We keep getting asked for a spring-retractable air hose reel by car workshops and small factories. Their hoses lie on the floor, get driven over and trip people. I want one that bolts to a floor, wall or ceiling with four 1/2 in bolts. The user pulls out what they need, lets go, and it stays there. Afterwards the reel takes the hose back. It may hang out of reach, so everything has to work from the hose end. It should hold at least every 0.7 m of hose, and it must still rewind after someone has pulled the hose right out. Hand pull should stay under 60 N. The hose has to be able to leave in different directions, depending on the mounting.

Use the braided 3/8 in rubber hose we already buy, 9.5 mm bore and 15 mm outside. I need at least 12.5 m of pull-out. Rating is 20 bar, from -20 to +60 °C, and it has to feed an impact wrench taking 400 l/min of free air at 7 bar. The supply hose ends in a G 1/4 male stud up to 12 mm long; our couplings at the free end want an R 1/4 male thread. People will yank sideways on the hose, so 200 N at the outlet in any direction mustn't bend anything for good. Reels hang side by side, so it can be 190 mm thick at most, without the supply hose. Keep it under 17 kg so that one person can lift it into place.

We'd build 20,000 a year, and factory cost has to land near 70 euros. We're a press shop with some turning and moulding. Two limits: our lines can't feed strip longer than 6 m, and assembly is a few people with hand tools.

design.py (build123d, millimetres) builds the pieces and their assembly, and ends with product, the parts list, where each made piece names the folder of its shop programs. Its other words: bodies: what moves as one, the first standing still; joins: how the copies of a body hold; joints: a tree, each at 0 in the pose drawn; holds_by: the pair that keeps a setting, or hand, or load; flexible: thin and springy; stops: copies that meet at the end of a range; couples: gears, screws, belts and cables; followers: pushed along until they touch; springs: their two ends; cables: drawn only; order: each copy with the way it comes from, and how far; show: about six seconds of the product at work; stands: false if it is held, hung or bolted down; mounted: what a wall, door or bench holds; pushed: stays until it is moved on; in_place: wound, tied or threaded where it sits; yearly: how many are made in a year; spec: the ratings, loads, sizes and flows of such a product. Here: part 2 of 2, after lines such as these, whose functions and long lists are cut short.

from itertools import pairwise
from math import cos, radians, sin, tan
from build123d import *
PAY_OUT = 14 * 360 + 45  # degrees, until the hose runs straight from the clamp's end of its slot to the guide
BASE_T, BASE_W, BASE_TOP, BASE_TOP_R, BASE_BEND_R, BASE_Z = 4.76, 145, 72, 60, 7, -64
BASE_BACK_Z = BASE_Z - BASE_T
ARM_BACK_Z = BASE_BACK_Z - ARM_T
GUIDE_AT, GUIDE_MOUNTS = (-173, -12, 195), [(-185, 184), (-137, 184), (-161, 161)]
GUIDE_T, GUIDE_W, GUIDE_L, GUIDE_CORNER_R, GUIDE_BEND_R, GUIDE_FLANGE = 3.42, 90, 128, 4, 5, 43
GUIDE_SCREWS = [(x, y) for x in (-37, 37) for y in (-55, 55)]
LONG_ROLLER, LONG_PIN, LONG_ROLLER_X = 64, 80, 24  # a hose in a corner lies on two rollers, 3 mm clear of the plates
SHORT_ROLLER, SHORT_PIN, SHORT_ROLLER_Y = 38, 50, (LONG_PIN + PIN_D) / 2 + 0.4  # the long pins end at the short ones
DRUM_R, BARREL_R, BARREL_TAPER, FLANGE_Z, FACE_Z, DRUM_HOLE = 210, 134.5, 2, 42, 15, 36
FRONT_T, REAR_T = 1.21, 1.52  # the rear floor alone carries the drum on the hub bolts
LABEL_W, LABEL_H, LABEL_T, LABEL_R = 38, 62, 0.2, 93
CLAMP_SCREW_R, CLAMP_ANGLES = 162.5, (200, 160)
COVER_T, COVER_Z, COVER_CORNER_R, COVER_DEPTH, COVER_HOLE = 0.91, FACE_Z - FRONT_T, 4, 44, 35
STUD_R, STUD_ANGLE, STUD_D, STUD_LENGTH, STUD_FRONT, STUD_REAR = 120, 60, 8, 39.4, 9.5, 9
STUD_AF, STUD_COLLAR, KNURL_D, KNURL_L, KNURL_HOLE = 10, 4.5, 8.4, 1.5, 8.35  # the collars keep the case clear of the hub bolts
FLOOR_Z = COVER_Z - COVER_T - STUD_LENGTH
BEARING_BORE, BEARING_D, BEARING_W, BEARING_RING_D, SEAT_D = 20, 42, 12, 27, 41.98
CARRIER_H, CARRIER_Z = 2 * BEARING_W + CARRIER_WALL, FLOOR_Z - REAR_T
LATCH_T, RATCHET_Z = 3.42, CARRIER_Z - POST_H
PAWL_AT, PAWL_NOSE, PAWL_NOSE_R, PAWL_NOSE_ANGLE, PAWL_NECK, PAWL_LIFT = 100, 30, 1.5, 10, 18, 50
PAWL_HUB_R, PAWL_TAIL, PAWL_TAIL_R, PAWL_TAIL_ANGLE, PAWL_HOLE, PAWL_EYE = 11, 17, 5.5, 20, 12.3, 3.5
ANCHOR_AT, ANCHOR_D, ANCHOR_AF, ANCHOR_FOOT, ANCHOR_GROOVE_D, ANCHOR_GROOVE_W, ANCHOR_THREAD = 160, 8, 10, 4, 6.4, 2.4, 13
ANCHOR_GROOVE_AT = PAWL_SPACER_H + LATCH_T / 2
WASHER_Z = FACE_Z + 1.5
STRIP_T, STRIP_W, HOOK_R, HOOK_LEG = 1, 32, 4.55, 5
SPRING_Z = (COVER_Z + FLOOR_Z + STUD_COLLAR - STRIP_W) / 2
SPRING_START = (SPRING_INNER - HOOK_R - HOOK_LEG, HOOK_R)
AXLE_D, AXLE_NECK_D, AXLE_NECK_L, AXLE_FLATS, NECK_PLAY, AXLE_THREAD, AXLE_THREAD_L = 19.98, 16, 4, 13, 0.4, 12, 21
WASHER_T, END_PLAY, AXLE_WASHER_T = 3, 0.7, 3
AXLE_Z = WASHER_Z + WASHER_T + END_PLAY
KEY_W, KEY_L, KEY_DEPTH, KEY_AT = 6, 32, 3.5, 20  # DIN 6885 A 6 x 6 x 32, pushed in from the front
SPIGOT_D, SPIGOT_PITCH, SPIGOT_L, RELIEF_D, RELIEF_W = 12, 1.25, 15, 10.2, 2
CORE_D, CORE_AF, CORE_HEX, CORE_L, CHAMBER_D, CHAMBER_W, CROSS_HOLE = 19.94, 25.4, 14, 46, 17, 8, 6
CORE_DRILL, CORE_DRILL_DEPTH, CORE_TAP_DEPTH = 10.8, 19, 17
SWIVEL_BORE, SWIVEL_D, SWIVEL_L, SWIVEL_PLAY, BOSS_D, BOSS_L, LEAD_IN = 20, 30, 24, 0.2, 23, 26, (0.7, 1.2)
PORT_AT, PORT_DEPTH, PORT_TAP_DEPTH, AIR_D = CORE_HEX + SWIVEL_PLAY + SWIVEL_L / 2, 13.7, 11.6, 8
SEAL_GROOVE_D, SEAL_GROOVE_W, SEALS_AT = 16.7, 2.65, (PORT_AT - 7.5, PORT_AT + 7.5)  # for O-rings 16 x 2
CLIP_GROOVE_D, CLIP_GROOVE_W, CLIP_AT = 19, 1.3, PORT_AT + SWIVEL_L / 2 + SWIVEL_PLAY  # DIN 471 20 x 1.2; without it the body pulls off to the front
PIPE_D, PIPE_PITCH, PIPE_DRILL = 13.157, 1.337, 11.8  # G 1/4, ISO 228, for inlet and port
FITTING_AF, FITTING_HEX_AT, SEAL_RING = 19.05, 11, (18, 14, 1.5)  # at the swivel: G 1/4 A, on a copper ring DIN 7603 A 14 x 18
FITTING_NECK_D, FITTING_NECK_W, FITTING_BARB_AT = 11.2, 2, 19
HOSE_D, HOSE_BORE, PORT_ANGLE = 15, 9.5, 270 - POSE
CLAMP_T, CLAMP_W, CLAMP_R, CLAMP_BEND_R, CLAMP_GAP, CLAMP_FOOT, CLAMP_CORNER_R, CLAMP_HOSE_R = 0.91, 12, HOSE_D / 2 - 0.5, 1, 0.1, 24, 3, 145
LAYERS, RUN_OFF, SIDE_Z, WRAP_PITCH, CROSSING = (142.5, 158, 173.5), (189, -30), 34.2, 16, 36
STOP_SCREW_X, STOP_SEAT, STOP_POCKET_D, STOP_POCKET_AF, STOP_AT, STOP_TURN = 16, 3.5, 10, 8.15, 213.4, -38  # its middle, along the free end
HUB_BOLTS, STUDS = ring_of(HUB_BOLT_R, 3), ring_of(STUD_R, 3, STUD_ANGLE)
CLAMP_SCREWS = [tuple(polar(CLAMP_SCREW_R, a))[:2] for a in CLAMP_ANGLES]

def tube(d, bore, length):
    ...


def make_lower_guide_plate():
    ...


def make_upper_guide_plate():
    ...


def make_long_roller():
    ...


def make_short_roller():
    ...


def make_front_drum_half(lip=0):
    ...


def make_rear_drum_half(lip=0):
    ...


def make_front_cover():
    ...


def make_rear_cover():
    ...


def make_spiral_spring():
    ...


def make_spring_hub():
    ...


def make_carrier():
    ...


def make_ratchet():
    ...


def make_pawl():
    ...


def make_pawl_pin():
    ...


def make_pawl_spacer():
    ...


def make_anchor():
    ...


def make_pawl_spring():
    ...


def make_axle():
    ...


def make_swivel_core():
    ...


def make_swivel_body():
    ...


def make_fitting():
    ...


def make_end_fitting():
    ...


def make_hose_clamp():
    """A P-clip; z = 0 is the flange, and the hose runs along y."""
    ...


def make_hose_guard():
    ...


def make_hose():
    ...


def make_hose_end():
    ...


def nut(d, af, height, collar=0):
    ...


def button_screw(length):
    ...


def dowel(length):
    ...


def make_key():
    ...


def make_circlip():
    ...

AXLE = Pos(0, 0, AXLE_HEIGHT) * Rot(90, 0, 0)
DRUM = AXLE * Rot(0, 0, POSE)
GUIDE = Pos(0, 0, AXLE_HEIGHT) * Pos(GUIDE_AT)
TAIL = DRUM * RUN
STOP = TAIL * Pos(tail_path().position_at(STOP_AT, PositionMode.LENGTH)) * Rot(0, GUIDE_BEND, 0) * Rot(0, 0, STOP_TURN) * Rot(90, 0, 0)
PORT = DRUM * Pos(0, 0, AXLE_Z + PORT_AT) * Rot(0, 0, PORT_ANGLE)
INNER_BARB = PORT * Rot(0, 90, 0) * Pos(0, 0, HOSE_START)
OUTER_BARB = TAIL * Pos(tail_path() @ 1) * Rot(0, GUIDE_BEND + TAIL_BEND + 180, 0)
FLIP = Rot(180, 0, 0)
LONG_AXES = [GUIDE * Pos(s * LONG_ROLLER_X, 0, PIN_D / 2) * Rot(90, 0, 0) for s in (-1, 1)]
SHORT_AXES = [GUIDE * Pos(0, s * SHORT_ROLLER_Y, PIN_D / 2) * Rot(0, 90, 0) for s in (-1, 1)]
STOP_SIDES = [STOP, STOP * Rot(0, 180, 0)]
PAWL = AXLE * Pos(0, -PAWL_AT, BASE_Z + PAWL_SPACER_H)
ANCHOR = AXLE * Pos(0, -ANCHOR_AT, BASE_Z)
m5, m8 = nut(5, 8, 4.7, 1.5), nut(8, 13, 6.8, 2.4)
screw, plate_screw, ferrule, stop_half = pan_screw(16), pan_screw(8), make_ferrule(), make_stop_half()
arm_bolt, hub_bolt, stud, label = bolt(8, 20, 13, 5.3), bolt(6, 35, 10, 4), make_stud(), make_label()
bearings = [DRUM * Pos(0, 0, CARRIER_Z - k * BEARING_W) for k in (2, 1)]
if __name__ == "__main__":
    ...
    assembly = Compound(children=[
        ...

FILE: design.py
        AXLE * Pos(0, 0, AXLE_Z) * make_axle(),  # Axle-1
        AXLE * Pos(0, 0, WASHER_Z) * tube(37, 21, WASHER_T),  # Large washer-1
        AXLE * Pos(0, AXLE_D / 2 - KEY_DEPTH, AXLE_Z - KEY_AT) * Rot(-90, 0, 0) * make_key(),  # Key-1
        AXLE * Pos(0, 0, CARRIER_Z) * make_spring_hub(),  # Spring hub-1
        *[at * tube(BEARING_RING_D, BEARING_BORE, BEARING_W) for at in bearings],  # Bearing inner ring

        *[at * tube(BEARING_D, BEARING_RING_D, BEARING_W) for at in bearings],  # Bearing outer ring
        AXLE * Pos(0, 0, BASE_BACK_Z) * FLIP * tube(37, 13, AXLE_WASHER_T),  # Axle washer-1
        AXLE * Pos(0, 0, BASE_BACK_Z - AXLE_WASHER_T) * FLIP * nut(12, 18, 10.8, 3.6),  # Axle nut-1
        DRUM * Pos(0, 0, COVER_Z) * make_front_drum_half(),  # Front drum half-1
        DRUM * Pos(0, 0, FLOOR_Z) * FLIP * make_rear_drum_half(),  # Rear drum half-1
        DRUM * Pos(0, 0, CARRIER_Z) * FLIP * make_carrier(),  # Carrier-1
        DRUM * Pos(0, 0, RATCHET_Z - LATCH_T) * make_ratchet(),  # Ratchet-1
        *[DRUM * Pos(x, y, FLOOR_Z) * hub_bolt for x, y in HUB_BOLTS],  # Hub bolt
        *[DRUM * Pos(x, y, RATCHET_Z - LATCH_T) * FLIP * nut(6, 10, 5.2, 1.8) for x, y in HUB_BOLTS],  # Ratchet nut
        DRUM * Pos(0, 0, FLOOR_Z + STUD_COLLAR) * make_rear_cover(),  # Rear cover-1
        DRUM * Pos(0, 0, COVER_Z) * make_front_cover(),  # Front cover-1
        DRUM * Pos(0, 0, SPRING_Z) * make_spiral_spring(),  # Spiral spring-1
        *[DRUM * Pos(x, y, FLOOR_Z) * stud for x, y in STUDS],  # Stud
        *[DRUM * Pos(x, y, CARRIER_Z) * FLIP * m5 for x, y in STUDS],  # Stud nut
        *[DRUM * Pos(x, y, FACE_Z) * m5 for x, y in STUDS],  # Cover nut
        *[DRUM * Pos(s * LABEL_R, 0, FACE_Z) * label for s in (-1, 1)],  # Label
        PAWL * make_pawl(),  # Pawl-1
        AXLE * Pos(0, -PAWL_AT, BASE_Z) * make_pawl_pin(),  # Pawl pin-1
        AXLE * Pos(0, -PAWL_AT, BASE_Z) * make_pawl_spacer(),  # Pawl spacer-1
        AXLE * Pos(0, -PAWL_AT, BASE_BACK_Z) * FLIP * m8,  # Pawl nut-1
        ANCHOR * make_anchor(),  # Anchor-1
        ANCHOR * Pos(0, 0, -BASE_T) * FLIP * m5,  # Anchor nut-1
        ANCHOR * Pos(0, ANCHOR_D / 2, ANCHOR_GROOVE_AT) * Rot(-90, 0, 0) * make_pawl_spring(),  # Pawl spring-1
        GUIDE * make_upper_guide_plate(),  # Upper guide plate-1
        GUIDE * FLIP * make_lower_guide_plate(),  # Lower guide plate-1
        *[at * make_long_roller() for at in LONG_AXES],  # Long roller
        *[at * make_short_roller() for at in SHORT_AXES],  # Short roller
        *[at * Pos(0, 0, -LONG_PIN / 2) * dowel(LONG_PIN) for at in LONG_AXES],  # Long pin
        *[at * Pos(0, 0, -SHORT_PIN / 2) * dowel(SHORT_PIN) for at in SHORT_AXES],  # Short pin
        *[GUIDE * Pos(x, y, GUIDE_T) * plate_screw for x, y in GUIDE_SCREWS],  # Plate screw

        *[AXLE * Pos(x, y, BASE_BACK_Z + GUIDE_T) * screw for x, y in GUIDE_MOUNTS],  # Guide screw
        *[AXLE * Pos(x, y, ARM_BACK_Z) * FLIP * m5 for x, y in GUIDE_MOUNTS],  # Guide nut
        AXLE * Pos(0, 0, AXLE_Z) * make_swivel_core(),  # Swivel core-1
        *[AXLE * Pos(0, 0, AXLE_Z + at) * Torus(9, 1) for at in SEALS_AT],  # Seal
        AXLE * Pos(0, 0, AXLE_Z + CLIP_AT) * make_circlip(),  # Circlip-1
        PORT * make_swivel_body(),  # Swivel body-1
        PORT * Rot(0, 90, 0) * Pos(0, 0, BOSS_L) * tube(*SEAL_RING),  # Sealing ring-1
        INNER_BARB * Pos(0, 0, -FITTING_BARB_AT) * make_fitting(),  # Fitting-1
        OUTER_BARB * Pos(0, 0, -FITTING_BARB_AT) * make_end_fitting(),  # End fitting-1
        *[at * ferrule for at in (INNER_BARB, OUTER_BARB)],  # Ferrule
        DRUM * make_hose(),  # Hose-1
        TAIL * make_hose_end(),  # Hose end-1
        DRUM * make_hose_guard(),  # Hose guard-1
        DRUM * Rot(0, 0, CLAMP_ANGLES[0]) * Pos(CLAMP_HOSE_R, 0, FLANGE_Z + FRONT_T) * make_hose_clamp(),  # Hose clamp-1
        *[DRUM * Pos(x, y, FLANGE_Z) * FLIP * button_screw(10) for x, y in CLAMP_SCREWS],  # Clamp screw
        *[DRUM * Pos(x, y, FLANGE_Z + FRONT_T + t) * m5 for (x, y), t in zip(CLAMP_SCREWS, (2 * CLAMP_T + CLAMP_GAP, 0))],  # Clamp nut
        *[at * stop_half for at in STOP_SIDES],  # Stop half
        *[at * Pos(STOP_SCREW_X, 0, STOP_SEAT) * screw for at in STOP_SIDES],  # Stop screw
        *[at * Pos(-STOP_SCREW_X, 0, STOP_SEAT) * m5 for at in STOP_SIDES],  # Stop nut
    ])


def made(folder, material, finish, **more):
    return {"folder": folder, "material": material, "finish": finish, **more}


def copies(name, count):
    return [f"{name}-{k + 1}" for k in range(count)]


def put(names, way, travel, **more):
    return {"put": names.split(", ") if isinstance(names, str) else names, "from": way, "travel": travel, **more}


def point(frame, *xyz):
    return (frame * Pos(*xyz)).position


def thread(d, pitch, start, end, male=True):
    return {"male": male, "d": d, "pitch": pitch, "from": start, "to": end}


GREY, BLACK, ZINC = "#747474 paint", "black paint", "zinc steel"
FRONT, BACK, ABOVE, BELOW = [0, -1, 0], [0, 1, 0], [0, 0, 1], [0, 0, -1]
OUT, TIP = Plane(TAIL).z_dir, -Plane(OUTER_BARB).z_dir
MM_A_DEGREE = radians(LAYERS[1])
PULL = PAY_OUT * MM_A_DEGREE
HOSE = {"bought": "braided air hose 3/8 in, 9.5 x 15 mm, 20 bar", "material": "rubber NBR", "finish": "#2b2b2b rubber", "flexible": True}
ROLLERS = dict(zip(copies("Long roller", 2) + copies("Short roller", 2), LONG_AXES + SHORT_AXES))
SHOW = [(79, 0, 0.8), (97, 37, 0.3), (106, 48.5, 0.2), (109, 48.5, 0.1), (109, 44.2, 0.1), (107.6, 42.3, 0.2), (107.6, 42.3, 0.8), (112, 48.5, 0.2), (121, 48.5, 0.2), (127, 0, 0.1), (200, 0, 0.9),
        (108, 0, 1), (99, -34, 0.15), (90, -48.5, 0.15), (71, -48.5, 0.3), (65, 0, 0.1), (0, 0, 0.6)]

product = {
    "name": "Spring-retractable air hose reel",
    "yearly": 20000,
    "pieces": {
        "Base": made("base", "structural steel S355", BLACK),
        "Arm": made("arm", "structural steel S355", BLACK),
        "Upper guide plate": made("upper_guide_plate", "structural steel S355", BLACK),
        "Lower guide plate": made("lower_guide_plate", "steel DC01", BLACK),
        "Long roller": made("long_roller", "PA6", "white plastic"),
        "Short roller": made("short_roller", "PA6", "white plastic"),
        "Front drum half": made("front_drum_half", "steel DC01", GREY),
        "Rear drum half": made("rear_drum_half", "steel DC01", GREY),
        "Front cover": made("front_cover", "steel DC01", ZINC),

        "Rear cover": made("rear_cover", "steel DC01", ZINC),
        "Label": made("label", "PET", "white plastic"),
        "Stud": made("stud", "cold-heading steel C10C", ZINC),
        "Spring hub": made("spring_hub", "PA6-GF30", "black plastic"),
        "Carrier": made("carrier", "aluminium A380", "aluminium"),
        "Ratchet": made("ratchet", "case-hardening steel 16MnCr5", ZINC),
        "Pawl": made("pawl", "case-hardening steel 16MnCr5", ZINC),
        "Pawl pin": made("pawl_pin", "cold-heading steel C10C", ZINC),
        "Pawl spacer": made("pawl_spacer", "mild steel S235", ZINC),
        "Anchor": made("anchor", "cold-heading steel C10C", ZINC),
        "Pawl spring": made("pawl_spring", "stainless steel 304", "stainless steel"),
        "Axle": made("axle", "free-cutting steel 11SMnPb30", ZINC, threads=[thread(SPIGOT_D, SPIGOT_PITCH, [0, 0, SPIGOT_L], [0, 0, 0])]),
        "Swivel core": made("swivel_core", "brass C360", "nickel", threads=[thread(SPIGOT_D, SPIGOT_PITCH, [0, 0, 0], [0, 0, CORE_TAP_DEPTH], False)]),
        "Swivel body": made("swivel_body", "brass CW617N", "nickel", threads=[thread(PIPE_D, PIPE_PITCH, [BOSS_L, 0, 0], [BOSS_L - PORT_TAP_DEPTH, 0, 0], False)]),
        "Fitting": made("fitting", "brass C360", "nickel", threads=[thread(PIPE_D, PIPE_PITCH, [0, 0, 0], [0, 0, FITTING_HEX_AT - FITTING_NECK_W])]),
        "End fitting": made("end_fitting", "brass C360", "nickel"),
        "Ferrule": made("ferrule", "brass C260", "nickel", set=True),
        "Hose guard": made("hose_guard", "stainless steel 304", "stainless steel", flexible=True),
        "Hose clamp": made("hose_clamp", "steel DC01", BLACK),
        "Stop half": made("stop_half", "PA6", "#2b2b2b plastic"),
        # The spring comes banded from a spring maker. It gives 3.9 to 7.7 N m, which is 21 to 54 N at the hose.
        "Spiral spring": {"bought": "power spring 1 x 32 mm x 12.7 m, 20 turns", "material": "spring steel", "finish": "blackened steel"},
        # One hose, in two pieces that meet where it leaves the drum
        "Hose": HOSE,
        "Hose end": HOSE,
        "Bearing inner ring": {"bought": "BEARING 6004"},
        "Bearing outer ring": {"bought": "BEARING 6004"},
        "Seal": {"bought": "ORING 16x2", "material": "rubber NBR"},
        "Sealing ring": {"bought": "sealing washer DIN 7603 A 14 x 18 x 1.5", "material": "copper", "finish": "tin"},
        "Circlip": {"bought": "circlip DIN 471 20 x 1.2", "material": "stainless spring steel 301", "finish": "stainless steel", "flexible": True},
        "Key": {"bought": "parallel key DIN 6885 A 6 x 6 x 32", "material": "steel C45", "finish": "steel"},
        "Long pin": {"bought": "ISO2338 8x80"},
        "Short pin": {"bought": "ISO2338 8x50"},
        "Large washer": {"bought": "ISO7089 M20"},
        "Axle washer": {"bought": "wide washer ISO 7093 M12, 13 x 37 x 3", "material": "mild steel S235", "finish": ZINC},
        "Axle nut": {"bought": "ISO7040 M12"},
        "Arm bolt": {"bought": "ISO4017 M8x20"},
        "Hub bolt": {"bought": "ISO4017 M6x35"},
        "Ratchet nut": {"bought": "ISO7040 M6"},
        "Clamp screw": {"bought": "ISO7380 M5x10", "finish": ZINC},  # smooth heads toward the hose; the second fills the clamp's spare hole
        "Plate screw": {"bought": "ISO7045 M5x8"},  # with thread lock
        **{name: {"bought": "ISO7045 M5x16"} for name in ("Guide screw", "Stop screw")},
        **{name: {"bought": "ISO7040 M8"} for name in ("Arm nut", "Pawl nut")},
        **{name: {"bought": "ISO7040 M5"} for name in ("Stud nut", "Cover nut", "Anchor nut", "Guide nut", "Clamp nut", "Stop nut")},
    },
    "bodies": {
        "frame": ["Base-1"],
        "drum": ["Front drum half-1", "Rear drum half-1", "Carrier-1", "Ratchet-1", "Rear cover-1", "Front cover-1", "Swivel body-1", "Sealing ring-1", "Fitting-1", "Ferrule-1",
                 "Hose-1", "Hose guard-1", "Hose clamp-1",
                 *[c for name in ("Hub bolt", "Ratchet nut", "Stud", "Stud nut", "Cover nut") for c in copies(name, 3)],
                 *[c for name in ("Bearing outer ring", "Label", "Clamp screw", "Clamp nut") for c in copies(name, 2)]],
        "hose end": ["Hose end-1", "End fitting-1", "Ferrule-2", *[c for name in ("Stop half", "Stop screw", "Stop nut") for c in copies(name, 2)]],
        "pawl": ["Pawl-1"],
        **{name.lower(): [name] for name in ROLLERS},
    },
    "joins": [
        *[[ring, "Carrier-1", "press"] for ring in copies("Bearing outer ring", 2)],
        *[[stud, "Rear cover-1", "press"] for stud in copies("Stud", 3)],
        *[[label, "Front drum half-1", "glue"] for label in copies("Label", 2)],
        *[[half, "Hose end-1", "clamp"] for half in copies("Stop half", 2)],
        ["Fitting-1", "Hose-1", "press"], ["Ferrule-1", "Hose-1", "crimp"],
        ["End fitting-1", "Hose end-1", "press"], ["Ferrule-2", "Hose end-1", "crimp"],
        ["Hose clamp-1", "Hose-1", "clamp"],
        ["Circlip-1", "Swivel core-1", "snap"],
    ],
    "joints": [
        # The travel ends where the hose is taut at its slot. The drum is held only while the pawl stands in a tooth.
        {"name": "drum", "type": "hinge", "on": "frame", "moves": "drum", "at": AXLE.position, "axis": BACK, "range": [0, PAY_OUT], "holds_by": ["Pawl-1", "Ratchet-1"]},
        {"name": "pull", "type": "slide", "on": "frame", "moves": "hose end", "at": STOP.position, "axis": OUT, "range": [0, PULL]},
        # The pawl's spring centres it in the gaps. The teeth tilt it forward on pay-out, where it latches, and backward on rewind, where it trails.
        {"name": "pawl", "type": "hinge", "on": "frame", "moves": "pawl", "at": PAWL.position, "axis": FRONT, "range": [-PAWL_LIFT, PAWL_LIFT]},
        *[{"name": name.lower(), "type": "hinge", "on": "frame", "moves": name.lower(), "at": at.position, "axis": Plane(at).z_dir} for name, at in ROLLERS.items()],
    ],
    "stops": [{"joint": "pull", "at": 0, "between": ["Stop half-2", "Long roller-2"]}],
    # Spring and drum draw the hose in; on the way out the hand drives the drum by the same hose
    "couples": [{"follows": "pull", "drive": "drum", "ratio": MM_A_DEGREE, "cable": True}],
    "followers": [{"joint": "pawl", "between": ["Pawl-1", "Ratchet-1"], "pushed": True}],
    "springs": [
        {"copy": "Spiral spring-1", "from": ["frame", point(DRUM, *SPRING_START, SPRING_Z + STRIP_W / 2)],
         "to": ["drum", point(DRUM, -STUD_R - HOOK_R, -HOOK_LEG, SPRING_Z + STRIP_W / 2)]},
        {"copy": "Pawl spring-1", "from": ["pawl", point(PAWL, 0, -PAWL_TAIL, LATCH_T / 2)], "to": ["frame", point(ANCHOR, 0, 0, ANCHOR_GROOVE_AT)]},
    ],
    # The hose that is paid out, between its two pieces
    "cables": [{"d": HOSE_D, "finish": HOSE["finish"], "through": [[body, point(TAIL, 0, 0, z), OUT] for body, z in (("drum", -2), ("frame", 0), ("hose end", 2))]}],
    "order": [
        {"put": ["Base-1"]},
        put("Arm-1", BACK, 20), put(copies("Arm bolt", 4), FRONT, 30), put(copies("Arm nut", 4), BACK, 20),
        put("Pawl spacer-1", FRONT, 20), put("Pawl-1", FRONT, 20), put("Pawl pin-1, Anchor-1", FRONT, 40), put("Pawl nut-1, Anchor nut-1", BACK, 20),
        put("Pawl spring-1", FRONT, 20),
        put("Axle-1", FRONT, 40), put("Axle washer-1", BACK, 30), put("Axle nut-1", BACK, 30),
        {"group": "drum", "steps": [
            {"put": ["Carrier-1"]},
            put("Bearing outer ring-1, Bearing inner ring-1", FRONT, 30), put("Bearing outer ring-2, Bearing inner ring-2", FRONT, 30),
            put("Rear drum half-1", FRONT, 60), put(copies("Hub bolt", 3), FRONT, 60),
            put("Ratchet-1", BACK, 20), put(copies("Ratchet nut", 3), BACK, 20),
            {"group": "spring case", "steps": [
                {"put": ["Rear cover-1"]}, put(copies("Stud", 3), BACK, 60),
                put("Spring hub-1", FRONT, 60), put("Spiral spring-1", FRONT, 60), put("Front cover-1", FRONT, 60),
                put("Front drum half-1", FRONT, 20), put(copies("Cover nut", 3), FRONT, 50)]},
            # The stud at the hose slot goes into the hole that lies closest to a toothed sector: this times the latch
            put("@spring case", FRONT, 100), put(copies("Stud nut", 3), BACK, 40),
            put("Clamp screw-2", BACK, 15), put("Clamp nut-2", FRONT, 30)]},
        put("@drum", FRONT, 150), put("Key-1", FRONT, 80), put("Large washer-1", FRONT, 50),
        put("Swivel core-1", FRONT, 50), put(copies("Seal", 2), FRONT, 40),  # the core is drawn against the axle's shoulder with 35 N m
        # Guard and ferrule really go on the loose hose, which is crimped and screwed into the body before that is pushed onto the core
        {"group": "hose head", "steps": [{"put": ["Swivel body-1"]}, put("Sealing ring-1", BELOW, 10), put("Fitting-1", BELOW, 12), put("Ferrule-1", BELOW, 30)]},
        put("@hose head", FRONT, 45), put("Circlip-1", FRONT, 20),
        put("Hose clamp-1", FRONT, 25), put("Clamp screw-1", BACK, 15), put("Clamp nut-1", FRONT, 30), {"put": ["Hose guard-1"], "in_place": "threaded"},
        {"put": ["Hose-1", "Hose end-1"], "in_place": "wound"},
        {"group": "guide", "steps": [
            {"put": ["Upper guide plate-1"]},  # built upside down, so that the pins lie in their bead
            *[step for size in ("Long", "Short") for k in (1, 2) for step in (
                {"group": f"{size} {k}", "steps": [{"put": [f"{size} roller-{k}"]}, put(f"{size} pin-{k}", FRONT if size == "Long" else [1, 0, 0], 70)]},
                put(f"@{size} {k}", BELOW, 20))],
            put("Lower guide plate-1", BELOW, 60), put(copies("Plate screw", 4), ABOVE, 15)]},
        # The spring is preloaded, and the hose is then threaded through the mounted guide
        put("@guide", ABOVE, 200), {"put": copies("Guide screw", 3), "path": [[0, -18, 0], [0, 0, -6], [-100, 0, 0]]}, put(copies("Guide nut", 3), BACK, 20),
        put("Ferrule-2", TIP, 30), put("End fitting-1", TIP, 30),
        *[{"put": [f"Stop half-{k + 1}"], "path": [Plane(STOP).y_dir * 12, Plane(side).z_dir * 30]} for k, side in enumerate(STOP_SIDES)],
        *[put(f"{name}-{k + 1}", Plane(side).z_dir, 30) for name in ("Stop nut", "Stop screw") for k, side in enumerate(STOP_SIDES)],
        put(copies("Label", 2), FRONT, 10),
    ],
    "show": [{"move": {"drum": drum, "pawl": pawl}, "seconds": seconds, "steady": True} for drum, pawl, seconds in SHOW],
    "spec": {
        "size": [428, 165, 613], "grams": 14200,
        "mates": [["Swivel core-1", "G1/4"], ["End fitting-1", "R1/4"]],
        "flows": [{"of": "air", "bar": 20, "bore": 6, "in": point(AXLE, 0, 0, AXLE_Z + CORE_L - 6), "out": point(OUTER_BARB, 0, 0, 8 - FITTING_BARB_AT)}],
        "loads": [{"in": "Swivel body-1", "bar": 20}, {"joint": "pull", "newtons": 200},
                  {"on": "Long roller-2", "newtons": 200, "way": BELOW}, {"on": "Short roller-2", "newtons": 200, "way": FRONT}],
    },
    "stands": False,
    "mounted": ["Base-1"],
}
